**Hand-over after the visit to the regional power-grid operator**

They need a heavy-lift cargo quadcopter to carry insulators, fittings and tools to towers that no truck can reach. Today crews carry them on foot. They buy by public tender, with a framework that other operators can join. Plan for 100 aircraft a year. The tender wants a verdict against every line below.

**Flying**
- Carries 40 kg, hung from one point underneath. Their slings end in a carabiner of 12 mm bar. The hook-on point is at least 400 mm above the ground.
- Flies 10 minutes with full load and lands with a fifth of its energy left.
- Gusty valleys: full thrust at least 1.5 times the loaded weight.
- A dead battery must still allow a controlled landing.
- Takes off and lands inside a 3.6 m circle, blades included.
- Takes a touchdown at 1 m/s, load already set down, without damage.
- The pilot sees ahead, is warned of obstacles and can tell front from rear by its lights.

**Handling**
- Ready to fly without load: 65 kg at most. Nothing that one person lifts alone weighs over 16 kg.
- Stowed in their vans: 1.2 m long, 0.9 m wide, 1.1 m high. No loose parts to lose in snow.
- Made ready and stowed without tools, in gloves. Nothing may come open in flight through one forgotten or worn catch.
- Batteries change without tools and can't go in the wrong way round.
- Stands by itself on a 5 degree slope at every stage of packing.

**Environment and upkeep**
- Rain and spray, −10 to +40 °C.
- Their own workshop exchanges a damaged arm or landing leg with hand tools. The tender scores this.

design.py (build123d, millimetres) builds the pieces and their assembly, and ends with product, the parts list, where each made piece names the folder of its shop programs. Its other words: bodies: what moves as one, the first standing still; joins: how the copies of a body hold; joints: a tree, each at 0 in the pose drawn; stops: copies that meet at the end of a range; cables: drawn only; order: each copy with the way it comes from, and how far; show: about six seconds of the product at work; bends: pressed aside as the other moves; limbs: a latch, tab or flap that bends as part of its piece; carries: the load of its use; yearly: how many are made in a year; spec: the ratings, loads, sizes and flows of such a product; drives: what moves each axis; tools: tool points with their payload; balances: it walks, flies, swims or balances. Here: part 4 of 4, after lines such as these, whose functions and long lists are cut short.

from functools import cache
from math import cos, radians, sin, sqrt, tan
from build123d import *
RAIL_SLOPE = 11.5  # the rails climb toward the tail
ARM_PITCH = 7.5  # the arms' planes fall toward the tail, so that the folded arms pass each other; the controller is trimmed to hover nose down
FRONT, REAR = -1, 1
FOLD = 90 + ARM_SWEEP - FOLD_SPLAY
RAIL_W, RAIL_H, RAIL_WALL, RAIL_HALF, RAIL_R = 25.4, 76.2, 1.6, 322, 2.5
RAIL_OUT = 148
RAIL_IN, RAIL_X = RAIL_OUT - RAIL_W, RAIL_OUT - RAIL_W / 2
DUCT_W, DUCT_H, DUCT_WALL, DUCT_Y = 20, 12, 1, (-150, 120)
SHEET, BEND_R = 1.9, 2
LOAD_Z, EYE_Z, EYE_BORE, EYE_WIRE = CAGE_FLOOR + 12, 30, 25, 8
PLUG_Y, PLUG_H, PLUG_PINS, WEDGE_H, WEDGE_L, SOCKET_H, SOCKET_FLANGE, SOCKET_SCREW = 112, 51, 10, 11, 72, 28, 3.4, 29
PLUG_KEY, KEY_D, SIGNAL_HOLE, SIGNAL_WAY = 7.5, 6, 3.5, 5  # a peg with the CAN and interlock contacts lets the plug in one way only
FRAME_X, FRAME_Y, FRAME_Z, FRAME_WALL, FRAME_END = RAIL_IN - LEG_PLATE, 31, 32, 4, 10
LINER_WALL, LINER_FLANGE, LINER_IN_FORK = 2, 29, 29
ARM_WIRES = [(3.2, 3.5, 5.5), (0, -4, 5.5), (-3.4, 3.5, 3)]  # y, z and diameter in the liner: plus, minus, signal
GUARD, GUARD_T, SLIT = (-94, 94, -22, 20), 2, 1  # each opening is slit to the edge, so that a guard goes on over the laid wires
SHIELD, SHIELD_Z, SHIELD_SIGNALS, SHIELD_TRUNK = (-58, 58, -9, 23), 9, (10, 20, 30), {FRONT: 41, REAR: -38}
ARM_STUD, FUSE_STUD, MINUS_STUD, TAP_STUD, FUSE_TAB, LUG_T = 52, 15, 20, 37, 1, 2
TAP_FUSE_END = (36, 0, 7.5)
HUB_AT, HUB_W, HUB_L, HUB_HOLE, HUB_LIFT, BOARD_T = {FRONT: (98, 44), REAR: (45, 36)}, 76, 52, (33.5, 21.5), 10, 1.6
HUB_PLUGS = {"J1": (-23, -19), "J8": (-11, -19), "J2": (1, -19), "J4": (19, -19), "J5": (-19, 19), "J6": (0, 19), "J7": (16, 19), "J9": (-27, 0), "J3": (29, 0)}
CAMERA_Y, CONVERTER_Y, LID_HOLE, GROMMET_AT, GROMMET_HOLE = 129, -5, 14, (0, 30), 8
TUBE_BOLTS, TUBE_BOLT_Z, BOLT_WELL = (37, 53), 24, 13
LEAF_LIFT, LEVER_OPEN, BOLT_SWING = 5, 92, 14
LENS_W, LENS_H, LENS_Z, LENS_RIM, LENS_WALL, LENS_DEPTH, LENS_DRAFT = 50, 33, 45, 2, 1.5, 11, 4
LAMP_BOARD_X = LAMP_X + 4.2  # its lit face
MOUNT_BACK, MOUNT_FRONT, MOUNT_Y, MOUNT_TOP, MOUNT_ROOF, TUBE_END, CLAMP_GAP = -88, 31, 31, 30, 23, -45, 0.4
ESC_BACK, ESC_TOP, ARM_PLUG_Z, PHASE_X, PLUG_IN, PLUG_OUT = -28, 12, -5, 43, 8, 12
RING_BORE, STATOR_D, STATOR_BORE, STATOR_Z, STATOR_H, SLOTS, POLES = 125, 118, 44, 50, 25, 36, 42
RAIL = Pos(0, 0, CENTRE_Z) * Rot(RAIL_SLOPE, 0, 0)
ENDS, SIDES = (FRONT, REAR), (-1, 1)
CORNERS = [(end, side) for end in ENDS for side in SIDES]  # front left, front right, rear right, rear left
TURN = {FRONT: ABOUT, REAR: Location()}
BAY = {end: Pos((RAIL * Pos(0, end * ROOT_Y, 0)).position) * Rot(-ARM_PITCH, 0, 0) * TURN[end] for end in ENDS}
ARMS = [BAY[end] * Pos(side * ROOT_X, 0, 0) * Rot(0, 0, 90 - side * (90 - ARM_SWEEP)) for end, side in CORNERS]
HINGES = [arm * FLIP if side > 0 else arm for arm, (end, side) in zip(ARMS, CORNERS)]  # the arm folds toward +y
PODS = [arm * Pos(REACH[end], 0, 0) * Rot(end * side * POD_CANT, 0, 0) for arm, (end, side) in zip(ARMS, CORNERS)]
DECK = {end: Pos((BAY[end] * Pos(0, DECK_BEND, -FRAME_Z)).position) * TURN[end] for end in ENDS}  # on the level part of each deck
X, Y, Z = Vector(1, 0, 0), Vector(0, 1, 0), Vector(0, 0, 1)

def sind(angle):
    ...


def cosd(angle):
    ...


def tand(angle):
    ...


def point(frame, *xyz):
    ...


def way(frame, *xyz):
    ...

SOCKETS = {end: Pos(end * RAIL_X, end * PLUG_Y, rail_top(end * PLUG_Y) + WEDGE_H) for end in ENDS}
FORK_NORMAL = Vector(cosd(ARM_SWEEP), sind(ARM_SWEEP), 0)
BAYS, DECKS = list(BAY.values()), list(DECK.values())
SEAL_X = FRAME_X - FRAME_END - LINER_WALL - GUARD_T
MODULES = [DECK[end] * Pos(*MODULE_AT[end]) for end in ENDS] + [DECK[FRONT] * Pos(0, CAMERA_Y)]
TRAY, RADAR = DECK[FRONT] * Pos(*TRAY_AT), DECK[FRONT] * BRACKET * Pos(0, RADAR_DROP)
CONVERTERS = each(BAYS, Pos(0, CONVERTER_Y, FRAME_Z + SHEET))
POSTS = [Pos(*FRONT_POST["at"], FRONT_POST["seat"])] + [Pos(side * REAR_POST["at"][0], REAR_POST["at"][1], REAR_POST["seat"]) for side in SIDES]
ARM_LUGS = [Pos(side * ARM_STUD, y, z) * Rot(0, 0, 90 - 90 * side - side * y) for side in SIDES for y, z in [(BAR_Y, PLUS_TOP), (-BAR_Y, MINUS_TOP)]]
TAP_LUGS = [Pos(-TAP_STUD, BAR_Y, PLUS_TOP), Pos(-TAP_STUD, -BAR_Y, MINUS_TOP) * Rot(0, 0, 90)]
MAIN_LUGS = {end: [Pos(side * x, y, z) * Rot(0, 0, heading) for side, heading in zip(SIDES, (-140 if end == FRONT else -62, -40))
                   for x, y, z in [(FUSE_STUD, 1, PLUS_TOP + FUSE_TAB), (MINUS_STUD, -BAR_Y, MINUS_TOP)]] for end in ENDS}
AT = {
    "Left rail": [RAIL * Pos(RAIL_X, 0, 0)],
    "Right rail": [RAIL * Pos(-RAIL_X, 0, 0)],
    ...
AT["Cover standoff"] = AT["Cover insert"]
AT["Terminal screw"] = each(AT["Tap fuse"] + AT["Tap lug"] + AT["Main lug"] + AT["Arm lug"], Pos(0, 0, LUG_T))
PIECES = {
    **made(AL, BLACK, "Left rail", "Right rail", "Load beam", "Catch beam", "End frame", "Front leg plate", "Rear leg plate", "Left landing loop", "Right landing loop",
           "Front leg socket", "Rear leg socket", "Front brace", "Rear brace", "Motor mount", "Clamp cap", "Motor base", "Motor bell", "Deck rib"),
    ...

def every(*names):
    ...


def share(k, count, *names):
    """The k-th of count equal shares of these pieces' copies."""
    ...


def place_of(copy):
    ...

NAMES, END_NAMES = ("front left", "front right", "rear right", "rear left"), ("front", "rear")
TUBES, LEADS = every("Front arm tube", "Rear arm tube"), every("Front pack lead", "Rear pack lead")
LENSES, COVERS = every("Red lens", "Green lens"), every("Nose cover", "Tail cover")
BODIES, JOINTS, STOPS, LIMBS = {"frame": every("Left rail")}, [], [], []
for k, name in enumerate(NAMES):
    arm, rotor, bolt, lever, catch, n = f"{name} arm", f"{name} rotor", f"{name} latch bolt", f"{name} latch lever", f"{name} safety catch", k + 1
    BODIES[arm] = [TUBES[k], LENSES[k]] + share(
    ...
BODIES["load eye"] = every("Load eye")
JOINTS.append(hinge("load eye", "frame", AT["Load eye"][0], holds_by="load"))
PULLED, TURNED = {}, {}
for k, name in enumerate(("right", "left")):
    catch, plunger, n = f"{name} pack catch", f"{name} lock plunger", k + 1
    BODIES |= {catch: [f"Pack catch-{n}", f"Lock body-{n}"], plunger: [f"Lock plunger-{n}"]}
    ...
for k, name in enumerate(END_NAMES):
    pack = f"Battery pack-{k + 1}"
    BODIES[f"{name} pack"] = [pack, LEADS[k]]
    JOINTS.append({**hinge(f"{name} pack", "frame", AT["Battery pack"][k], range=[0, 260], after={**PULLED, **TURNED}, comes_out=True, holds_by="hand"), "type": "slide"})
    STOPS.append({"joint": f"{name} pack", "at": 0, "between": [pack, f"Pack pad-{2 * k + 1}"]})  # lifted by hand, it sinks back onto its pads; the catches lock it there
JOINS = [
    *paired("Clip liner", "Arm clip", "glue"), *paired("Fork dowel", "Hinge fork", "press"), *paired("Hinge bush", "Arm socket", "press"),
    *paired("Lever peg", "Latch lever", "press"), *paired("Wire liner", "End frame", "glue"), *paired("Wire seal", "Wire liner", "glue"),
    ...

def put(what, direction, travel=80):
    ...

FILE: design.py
def group(name, steps, direction, travel=120):
    return [{"group": name, "steps": steps}, put("@" + name, direction, travel)]


def fit(names, travel=70):
    """Puts each copy in along its own z, those that come the same way in one step."""
    steps = {}
    for copy in names:
        direction = way(place_of(copy), 0, 0, 1)
        steps.setdefault((copy.rpartition("-")[0], *(round(v, 3) + 0 for v in direction)), put([], direction, travel))["put"].append(copy)
    return list(steps.values())


def side_steps(k):
    inward = X * -SIDES[k]
    return [{"put": every(("Right rail", "Left rail")[k])}, put(share(k, 2, "Rail duct"), way(RAIL, 0, -1, 0), 460), put(share(k, 2, "Crush sleeve", "Slot edging"), inward),
            put(share(k, 2, "Cage side"), inward), *fit(share(k, 2, "Rail rivet")), put(share(k, 2, "Pack guide", "Key guide"), inward), *fit(share(k, 2, "Guide screw"))]


def fork_steps(k):
    steps = [{"put": share(k, 4, "Hinge fork")}, *fit(share(k, 4, "Fork dowel"))]
    return group(f"{NAMES[k]} fork", steps, way(HINGES[k], *FORK_NORMAL)) + fit(share(k, 4, "Fork bolt"))


def latch_steps(k):
    mine = lambda *names: share(k, 4, *names)
    out, aside, below = (way(HINGES[k], *direction) for direction in (X, -Y, -Z))
    steps = [{"put": mine("Latch lever")}, *fit(mine("Lever peg")), put(mine("Latch barrel"), below), put(mine("Barrel clip"), -out, 20),
             put(mine("Latch spring"), aside), put(mine("Latch nut"), aside), put(mine("Swing bolt"), -out), *fit(mine("Barrel screw"))]
    return [{"group": f"{NAMES[k]} latch", "steps": steps}, {"put": [f"@{NAMES[k]} latch"], "path": [out * 14, aside * 30]},
            *fit(mine("Latch screw", "Safety catch", "Leaf screw"))]


def loop_steps(k):
    steps = [{"put": every(("Right landing loop", "Left landing loop")[k])}, *fit(share(k, 2, "Front leg socket", "Rear leg socket", "Leg bolt", "Leg nut"))]
    return group(f"landing loop {k + 1}", steps, X * SIDES[k]) + fit(share(k, 2, "Leg screw"))


def arm_steps(k):
    mine = lambda *names: share(k, 4, *names)
    out, left, up, name = way(PODS[k], 1, 0, 0), way(PODS[k], 0, 1, 0), way(PODS[k], 0, 0, 1), NAMES[k]
    lower, upper = (share(2 * k + j, 8, "Bearing outer", "Bearing inner") for j in (0, 1))
    bell = [{"put": mine("Motor bell")}, put(mine("Motor shaft"), up), put(mine("Flux ring"), -up), put(mine("Magnet set"), -up)]
    drive = [{"put": mine("Motor base")}, put(upper, -up), put(mine("Outer spacer", "Inner spacer"), -up), put(lower, -up), put(mine("Stator core", "Stator winding"), up),
             *group(f"{name} bell", bell, up), put(mine("Thrust washer"), -up), *fit(mine("Shaft screw")), put(mine("Motor mount"), -up), *fit(mine("Motor screw")),
             put(mine("Speed controller"), -up), *fit(mine("Controller screw", "Arm plug")), {"put": mine("Phase plug"), "path": [up * (PLUG_IN + 1), out * 40]}]
    arm = [{"put": mine("Arm socket")}, *fit(mine("Hinge bush")), put(mine("Cam saddle", "Tube fairlead"), out, 100), *fit(mine("Saddle screw")),
           put(TUBES[k], out, 100), *fit(mine("Tube bolt", "Tube nut")), *group(f"{name} drive", drive, up),
           *fit(mine("Key screw")), put(mine("Clamp cap"), -up), *fit(mine("Clamp screw")), put(mine("Left pod shell"), left),
           *group(f"{name} lamp", [{"put": [LENSES[k]]}, put(mine("Lamp board"), out)], -left), put(mine("Right pod shell"), -left), *fit(mine("Shell screw"))]
    return group(f"{name} arm", arm, out) + fit(mine("Hinge pin", "Hinge nut"), 85) + latch_steps(k)


def propeller_steps(k):
    up, washers = way(PODS[k], 0, 0, 1), share(k, 4, "Blade washer")
    return [*fit(share(k, 4, "Propeller hub", "Hub screw")), put(washers[0::2], up), *[put(BODIES[f"{NAMES[k]} blade {j}"], up) for j in (1, 2)], put(washers[1::2], up),
            *fit(share(k, 4, "Blade spring", "Hub plate", "Plate screw", "Blade bolt"))]


def cover_steps(k):
    steps = [{"put": [COVERS[k]]}, *fit(share(k, 2, "Cover insert", "Cover standoff")), *fit(every(*[("Link antenna", "Front post"), ("GNSS antenna", "Rear post")][k]))]
    return group(f"{END_NAMES[k]} cover", steps, Z, 160) + fit(share(k, 2, "Cover screw"), 15)


def lid_steps(k):
    converter = every(("Backup converter", "Converter")[k])
    steps = [{"put": share(k, 2, "Frame lid")}, *fit(share(k, 2, "Converter gasket") + converter + share(k, 2, "Converter screw"))]
    return group(f"{END_NAMES[k]} lid", steps, way(BAYS[k], 0, 0, 1)) + fit(share(k, 2, "Lid screw"))


def deck_steps(k):
    boards = share(k, 2, "Board screw")
    steps = [{"put": every(("Front deck", "Rear deck")[k])}]
    if k == 0:
        radar = [{"put": every("Radar bracket")}, *fit(every("Radar", "Radar screw"))]
        steps += [put(every("Deck rib"), -Z), *fit(every("Rib screw", "Grommet", "Damper", "Camera") + share(0, 2, "Damper nut") + share(2, 3, "Module screw")), *group("radar", radar, -Z),
                  *fit(every("Bracket screw", "Bracket nut"), 15), *fit(every("Controller tray") + share(1, 2, "Damper nut") + every("Flight controller"))]
    steps += fit(share(k, 2, "Board standoff", "Hub board") + boards + every(("Radio", "GNSS receiver")[k]) + share(k, 3, "Module screw"), 25)
    return group(f"{END_NAMES[k]} deck", steps, Y * ENDS[k] - Z * 0.5, 200)

ORDER = [
    *side_steps(0), put(share(0, 2, "Front leg plate", "Rear leg plate"), X), put(every("End frame", "Catch beam", "Load beam", "Bulkhead", "Front bulkhead"), X),
    put(share(1, 2, "Front leg plate", "Rear leg plate"), X), *group("left side", side_steps(1), X),
    *[put(copy, way(place_of(copy), 0, 0, -1)) for copy in every("Wire liner")],
    *fit(every("Beam bolt", "Load bolt", "Bulkhead rivet")), put(every("Eye stud", "Load eye"), -Z), put(every("Pack pad"), Z, 100),
    *[step for k in range(4) for step in fork_steps(k)],
    put(every("Arm clip")[0::3], X), put(every("Arm clip")[1:3], -X), *fit(every("Clip screw", "Clip liner"), 30),
    *fit(every("Socket wedge", "Pack socket", "Short socket screw", "Long socket screw")),
    *deck_steps(0), *deck_steps(1),
    *fit(every("Bar carrier", "Deck screw", "Rib bolt", "Terminal nut", "Minus bar", "Plus bar", "Fuse bar", "Bar screw", "Fuse", "Tap fuse", "Tap lug")),
    *[{"put": share(k, 2, "Main lug")[1::2], "path": [way(bay, *move) for move in (Z * 16, Y * 13, Z * 60)]} for k, bay in enumerate(BAYS)],
    *fit(every("Main lug")[0::2] + every("Terminal screw")[:-8]),
    *[step for k in range(4) for step in arm_steps(k)],
    *fit(every("Arm lug") + every("Terminal screw")[-8:]),
    *[{"put": [copy], "path": [way(BAY[end], -6 * side, 0, 0), way(BAY[end], 0, 0, 60)]} for copy, (end, side) in zip(every("Wire seal"), CORNERS)],
    *fit(every("Front guard", "Rear guard"), 15), *[put(copy, way(place_of(copy), 0, 0, -1), 15) for copy in every("Front shield", "Rear shield")],
    *lid_steps(0), *lid_steps(1), *cover_steps(0), *cover_steps(1), *loop_steps(0), *loop_steps(1),
    *[put(copy, way(place_of(copy), 0, 1, 0), 30) for copy in every("Tee half")[:2]],
    *[put(copy, way(place_of(copy), 0, -1, 0), 30) for copy in every("Tee mate")[2:]],
    *[put(copy, way(place_of(copy), 0, 1, 0), 30) for copy in every("Front brace", "Rear brace") + every("Tee half")[2:]],
    *[put(copy, way(place_of(copy), 0, -1, 0), 30) for copy in every("Tee mate")[:2]],
    *fit(every("Tee screw", "Tee nut")),
    *[step for k in range(4) for step in propeller_steps(k)],
    *[put(BODIES[f"{name} pack"], Z, 300) for name in END_NAMES],
    *[{**put(copy, Z), "turn": {"at": place_of(copy).position, "axis": Z, "angle": 90}} for copy in every("Pack catch")], *fit(every("Catch ring", "Catch bolt"), 40),
    put(every("Lock body", "Lock plunger"), Z, 40),
]


# ---------------------------------------------------------------- wiring
def via(body, frame, *stops):
    return [[body, point(frame, *at), way(frame, *Vector(along).normalized())] for at, along in stops]


def fixed(frame, *stops):
    return via("frame", frame, *stops)


def backward(route):
    return [[body, at, -along] for body, at, along in reversed(route)]


def cable(d, colour, *routes):
    return {"d": d, "finish": f"{colour} rubber", "through": [stop for route in routes for stop in route]}


def from_hub(end, plug):
    return fixed(DECK[end] * Pos(*HUB_AT[end], HUB_LIFT + BOARD_T), *[((*HUB_PLUGS[plug], z), Z) for z in (0, 9)])


def from_lug(end, place, tube, crimp=20):
    return fixed(BAY[end] * place, ((crimp, 0, tube / 2 + 0.2), X))


def through_shield(end, x):
    return fixed(BAY[end], *[((x, FRAME_Y + y, SHIELD_Z), -Y) for y in (GUARD_T + 1, -1)])


def to_shield(end, k):
    """The signal cables of the two arms and, between them, of the pack."""
    return from_hub(end, ("J1", "J8", "J2")[k]) + through_shield(end, SHIELD_SIGNALS[k])


def to_controller(k, wire, phase):
    """From the end frame through seal, liner and fairlead. Three loose turns in the tube give the 70 mm that folding takes, and draw it back."""
    (end, side), arm, (y, z, _) = CORNERS[k], f"{NAMES[k]} arm", ARM_WIRES[wire]
    turns = [((150 + 130 * n / 4, 13 * cosd(a), 13 * sind(a)), (1.6, -sind(a), cosd(a))) for n in range(13) for a in [90 + side * phase + 90 * n]]
    return (fixed(BAY[end], *[((side * x, y, z), X * side) for x in (SEAL_X, RAIL_OUT + LINER_IN_FORK - 5)])
            + via(arm, ARMS[k], *[((x, side * (y - 11), z), X) for x in (TUBE_BOLTS[0] - 5, TUBE_BOLTS[1] + 10)], *turns)
            + via(arm, PODS[k], *[((x, side * y, z + ARM_PLUG_Z), X) for x in (-90, ESC_BACK - PLUG_OUT)]))


INNER_LANE, OUTER_LANE, SIGNAL_LANE = (-48, -3.2), (-38, 4.6), (-43, 7)  # behind the end frame, and across the rail


def into_rail(end, side, z, lane):
    """Along the back of the end frame and through the rail's slot."""
    (y, across), x = lane, RAIL_X + lane[1]
    dip = end * tand(RAIL_SLOPE + ARM_PITCH)
    return fixed(BAY[end], ((side * (x - 24), y, z), X * side), ((side * x, y - 23, z - 23 * dip), (0, -1, -dip)))


def along_duct(side, across):
    return fixed(RAIL, *[((side * (RAIL_X + across), y, RAIL_WALL + (DUCT_H - RAIL_H) / 2), Y) for y in DUCT_Y])


# 66.6 V: pack > plug and socket > 16 mm2 > 200 A fuse > bus bars of its bay; a 16 mm2 tie joins the bays.
#   A pack's own switch keeps its lead dead until its key is pressed, its plug's interlock is made and the other pack answers on CAN within 1 V.
#   So an open socket is never live. The key, or pulling the plugs, cuts the drives.
#   Each pack gives 100 A in loaded hover and 260 A for some seconds; for a landing on one alone the fuses are too small. The power wires have ETFE insulation; the frame carries no current.
#   Bus bars > two 10 mm2 wires in each tube > plug > 150 A speed controller > plug > three phases > stator. No brake, encoder, fan or stop button.
#   Across each hinge the three cables share a braided sleeve, which is left out
# 12 V: rear bus bars > 5 A tap fuse > converter > rear hub board, 5 A fuse > trunk in the right rail > front hub board > a 1 A fuse each > radio, camera, radar.
# 5 V, 1 A: each hub board > flight controller (front), GNSS receiver (rear).
# 5 V, 3 A: front bus bars > 5 A tap fuse > backup converter > the flight controller's second input.
# 12 V, 0.2 A: each speed controller > its lamp board.
# Motor CAN, 500 kbit/s: flight controller > hub boards > one cable in each tube to the speed controller.
# Second CAN: flight controller > hub boards > both packs (charge, current, cells, faults), radio, camera, radar and receiver.
# Ethernet: camera > radio. Coaxial: radio > link antenna; receiver > both GNSS antennas.
# The signal cables end in keyed, latching plugs and have slack to lift covers and lids; both are left out
CABLES = []
for k, (end, side) in enumerate(CORNERS):
    arm, plus, minus = f"{NAMES[k]} arm", *ARM_LUGS[side + 1:side + 3]
    x = SHIELD_SIGNALS[side + 1]
    CABLES += [
        cable(5.5, "red", from_lug(end, plus, 7), to_controller(k, 0, -30)), cable(5.5, "black", from_lug(end, minus, 7), to_controller(k, 1, 210)),
        cable(3, "grey", to_shield(end, side + 1), fixed(BAY[end], ((x + 22 * side, 12, 21), X * side), ((side * 76, 2, 15), (side, -0.4, -0.5))), to_controller(k, 2, 90)),
        cable(2.5, "black", via(arm, PODS[k], ((ESC_BACK, 10, 8), -X), ((TUBE_END + 8, 10, 17), Z), ((TUBE_END + 8, 10, 27), Z), ((-46, 10, 36), -X), ((-80, 10, 37), -X),
                                ((LAMP_BOARD_X + BOARD_T + 8, 0, LENS_Z), -X), ((LAMP_BOARD_X + BOARD_T, 0, LENS_Z), -X))),
        *[cable(4, colour, via(arm, PODS[k], ((PHASE_X, y, ESC_TOP + PLUG_OUT), Z), ((47.5, y, STATOR_Z - 4.5), Z))) for colour, y in [("blue", -8), ("yellow", 0), ("orange", 8)]]]
for k, z in enumerate((3.5, -6)):  # plus and minus, in black sleeving
    for end, lane in [(FRONT, INNER_LANE), (REAR, OUTER_LANE)]:
        pin = end * PLUG_PINS * (1 - 2 * k)
        CABLES.append(cable(7.5, "black", from_lug(end, MAIN_LUGS[end][2 + k], 9), fixed(BAY[end], ((90, lane[0], z), X)), into_rail(end, 1, z, lane),
                            fixed(SOCKETS[end], ((end * max(lane[1], 1), end * (36 + k * (10 * end - 6)), 8 * end - 41 - 10 * k), Y * -end), ((0, pin, -11), Z), ((0, pin, 0), Z))))
    CABLES.append(cable(7.5, "black", from_lug(FRONT, MAIN_LUGS[FRONT][k], 9), fixed(BAY[FRONT], ((-90, INNER_LANE[0], z), -X)), into_rail(FRONT, -1, z, INNER_LANE),
                        fixed(RAIL, ((RAIL_X + 7 * k - 4, -185, -23 - 7 * k), (0, 1, 0.2 * (k - 1)))), along_duct(1, 4.2 * (2 * k - 1)),
                        fixed(RAIL, ((RAIL_X + 2.5 * k - 3.6, 170, -4 - 12 * k), (-0.1 * k, 1, 0.8))), backward(into_rail(REAR, 1, z, INNER_LANE)),
                        fixed(BAY[REAR], ((35, INNER_LANE[0], z), -X)), backward(from_lug(REAR, MAIN_LUGS[REAR][k], 9))))
for end, converter in zip(ENDS, CONVERTERS):
    x = SHIELD_SIGNALS[1]
    CABLES += [
        cable(3, "grey", to_shield(end, 1), fixed(BAY[end], ((x, 0, 15), -Y), ((x, -FRAME_Y - GUARD_T, SHIELD_Z), -Y), ((x + 20, -45, 13), X)), into_rail(end, 1, 10.5, SIGNAL_LANE),
              fixed(SOCKETS[end] * TURN[end], ((PLUG_KEY + 1.5, 26, 4 * end - 30), -Y), ((PLUG_KEY, 0, -13), Z), ((PLUG_KEY, 0, 0), Z))),
        cable(2.5, "red", fixed(BAY[end] * TAP_LUGS[0], (TAP_FUSE_END, X)), fixed(BAY[end], ((9, 7, 13), (0, -1, 0.6))), fixed(converter, ((2.5, 0, -2 * SHEET), Z))),
        cable(2.5, "black", from_lug(end, TAP_LUGS[1], 4.8, 15), fixed(BAY[end], ((-TAP_STUD, 6.5, 0), Z), ((-20, 2, 17), (1, -0.4, 0))), fixed(converter, ((-2.5, 0, -2 * SHEET), Z)))]
TRUNK_ENDS = [from_hub(FRONT, "J9") + fixed(BAY[FRONT], ((50, 64, 24), (-0.6, -1, -0.3))) + through_shield(FRONT, SHIELD_TRUNK[FRONT])
              + fixed(BAY[FRONT], ((60, -6, 14), (0.7, -1, -0.1)), ((76, -28, 8.5), (0.7, -1, 0))) + into_rail(FRONT, 1, 5, OUTER_LANE),
              from_hub(REAR, "J9") + through_shield(REAR, SHIELD_TRUNK[REAR])
              + fixed(BAY[REAR], ((-42, 6, 12.5), (-0.4, -1, 0)), ((-70, -28, 5), (-1, -0.8, 0))) + into_rail(REAR, -1, 0, OUTER_LANE)]
CABLES += [
    cable(5, "black", TRUNK_ENDS[0], along_duct(-1, OUTER_LANE[1]), backward(TRUNK_ENDS[1])),
    cable(4, "black", fixed(CONVERTERS[1], ((46, 20, 14), Y)), backward(from_hub(REAR, "J4"))),
    cable(3, "black", fixed(CONVERTERS[0], ((-22, 20, 8), Y)), fixed(TRAY, ((-22, -50, 48), -Z), ((-22, -28, 25.5), Y), ((-22, -22, 25.5), Y))),
    cable(4, "blue", fixed(MODULES[2], ((-40, -6, 14), -X)), fixed(MODULES[0], ((1, 22, 9), -Y))),
    cable(3, "grey", from_hub(FRONT, "J5"), fixed(TRAY, ((64, -8, 34), (-0.4, -1, 0)), ((38, -40, 27), -X), ((23, -28, 25.5), Y), ((23, -22, 25.5), Y))),
    cable(3, "grey", from_hub(FRONT, "J3"), fixed(TRAY, ((30, 0, 44), -X), ((-40, 10, 42), (-1, 0.3, -0.2))), fixed(MODULES[0], ((26, 36, 14), (-1, 0, -0.5)), ((12, 22, 9), -Y))),
    cable(3, "grey", from_hub(FRONT, "J7"), fixed(MODULES[2], ((80, -42, 34), (-1, 1, -0.2)), ((52, -8, 16), (-1, 0.4, -0.2)), ((40, -6, 14), -X))),
    cable(3, "black", from_hub(FRONT, "J6"), fixed(DECK[FRONT], ((74, 52, 33), (-1, -0.3, 0)), ((56, 50, 17), -Z), ((45, 50, 7), -X), ((11, 36, 11.5), (-1, -0.6, 0)),
                                                  ((*GROMMET_AT, 1.5), -Z), ((*GROMMET_AT, -4), -Z)),
          fixed(RADAR, ((0, -16, 17), Y), ((0, 0, 0), -Z))),
    cable(3, "grey", from_hub(REAR, "J5"), fixed(MODULES[1], ((55, 15, 31), -X), ((43, 12, 20), -Z), ((31, 10, 8), -X))),
    cable(2.8, "black", fixed(MODULES[0], ((-10, 22, 9), Y), ((10, 44, 40), (1, 0, 1))), fixed(POSTS[0], ((0, 0, -30), Z), ((0, 0, 0), Z))),
    *[cable(2.8, "black", fixed(MODULES[1], ((side * 12, 0, 16), Z)), fixed(post, ((-side * 36, 44, -48), (side, -0.3, 0.2)), ((0, 0, -14), Z), ((0, 0, 0), Z)))
      for side, post in zip(SIDES, POSTS[1:])],
]

SPIN = {f"{name} rotor": (4 * 360 - 4) * turn for name, turn in zip(NAMES, (-1, 1, -1, 1))}


def all_four(joint, value):
    return {f"{name} {joint}": value for name in NAMES}


SHOW = [
    {"move": SPIN, "seconds": 3, "steady": True},
    {"move": {**all_four("safety catch", LEAF_LIFT), **PULLED}, "seconds": 0.3},
    {"move": {**all_four("blade 1", 90), **all_four("blade 2", -90), **all_four("latch lever", LEVER_OPEN)}, "seconds": 1},
    {"move": {**all_four("latch bolt", BOLT_SWING), **all_four("safety catch", 0), **TURNED}, "seconds": 0.5},
    {"move": all_four("arm", FOLD), "seconds": 1.5},
    {"move": {"front pack": 200, "rear pack": 200}, "seconds": 1},
]

product = {
    "name": "Heavy-lift folding cargo quadcopter",
    "yearly": 100,
    "pieces": PIECES,
    "bodies": BODIES,
    "joins": JOINS,
    "joints": JOINTS,
    "stops": STOPS,
    "limbs": LIMBS,
    "bends": [[f"Clip liner-{k + 1}", tube] for k, tube in enumerate(TUBES)],
    # direct drive, 0.16 N m an ampere. With 40 kg aboard it hovers at 2120 rpm, 240 N and 13.1 N m; 2850 rpm and 150 A give 433 N, 1.8 times the weight
    "drives": [{"joint": f"{name} rotor", "by": [f"Stator core-{k + 1}", f"Magnet set-{k + 1}"], "rated": 14.7, "peak": 24, "speed": 17100} for k, name in enumerate(NAMES)],
    "tools": [{"on": "Load eye-1", "at": point(AT["Load eye"][0], 0, 0, EYE_Z + EYE_BORE / 2), "payload_kg": 40}],
    "carries": [{"on": ["Load eye-1"], "newtons": 400}],
    "balances": True,
    "cables": CABLES,
    "order": ORDER,
    "show": SHOW,
    "spec": {"grams": 52000,
             "volts": 66.6,
             "loads": [{"on": "Motor mount-1", "newtons": 433, "way": way(PODS[0], 0, 0, 1), "at": point(PODS[0], 0, 0, MOUNT_TOP)}]},  # full thrust
}
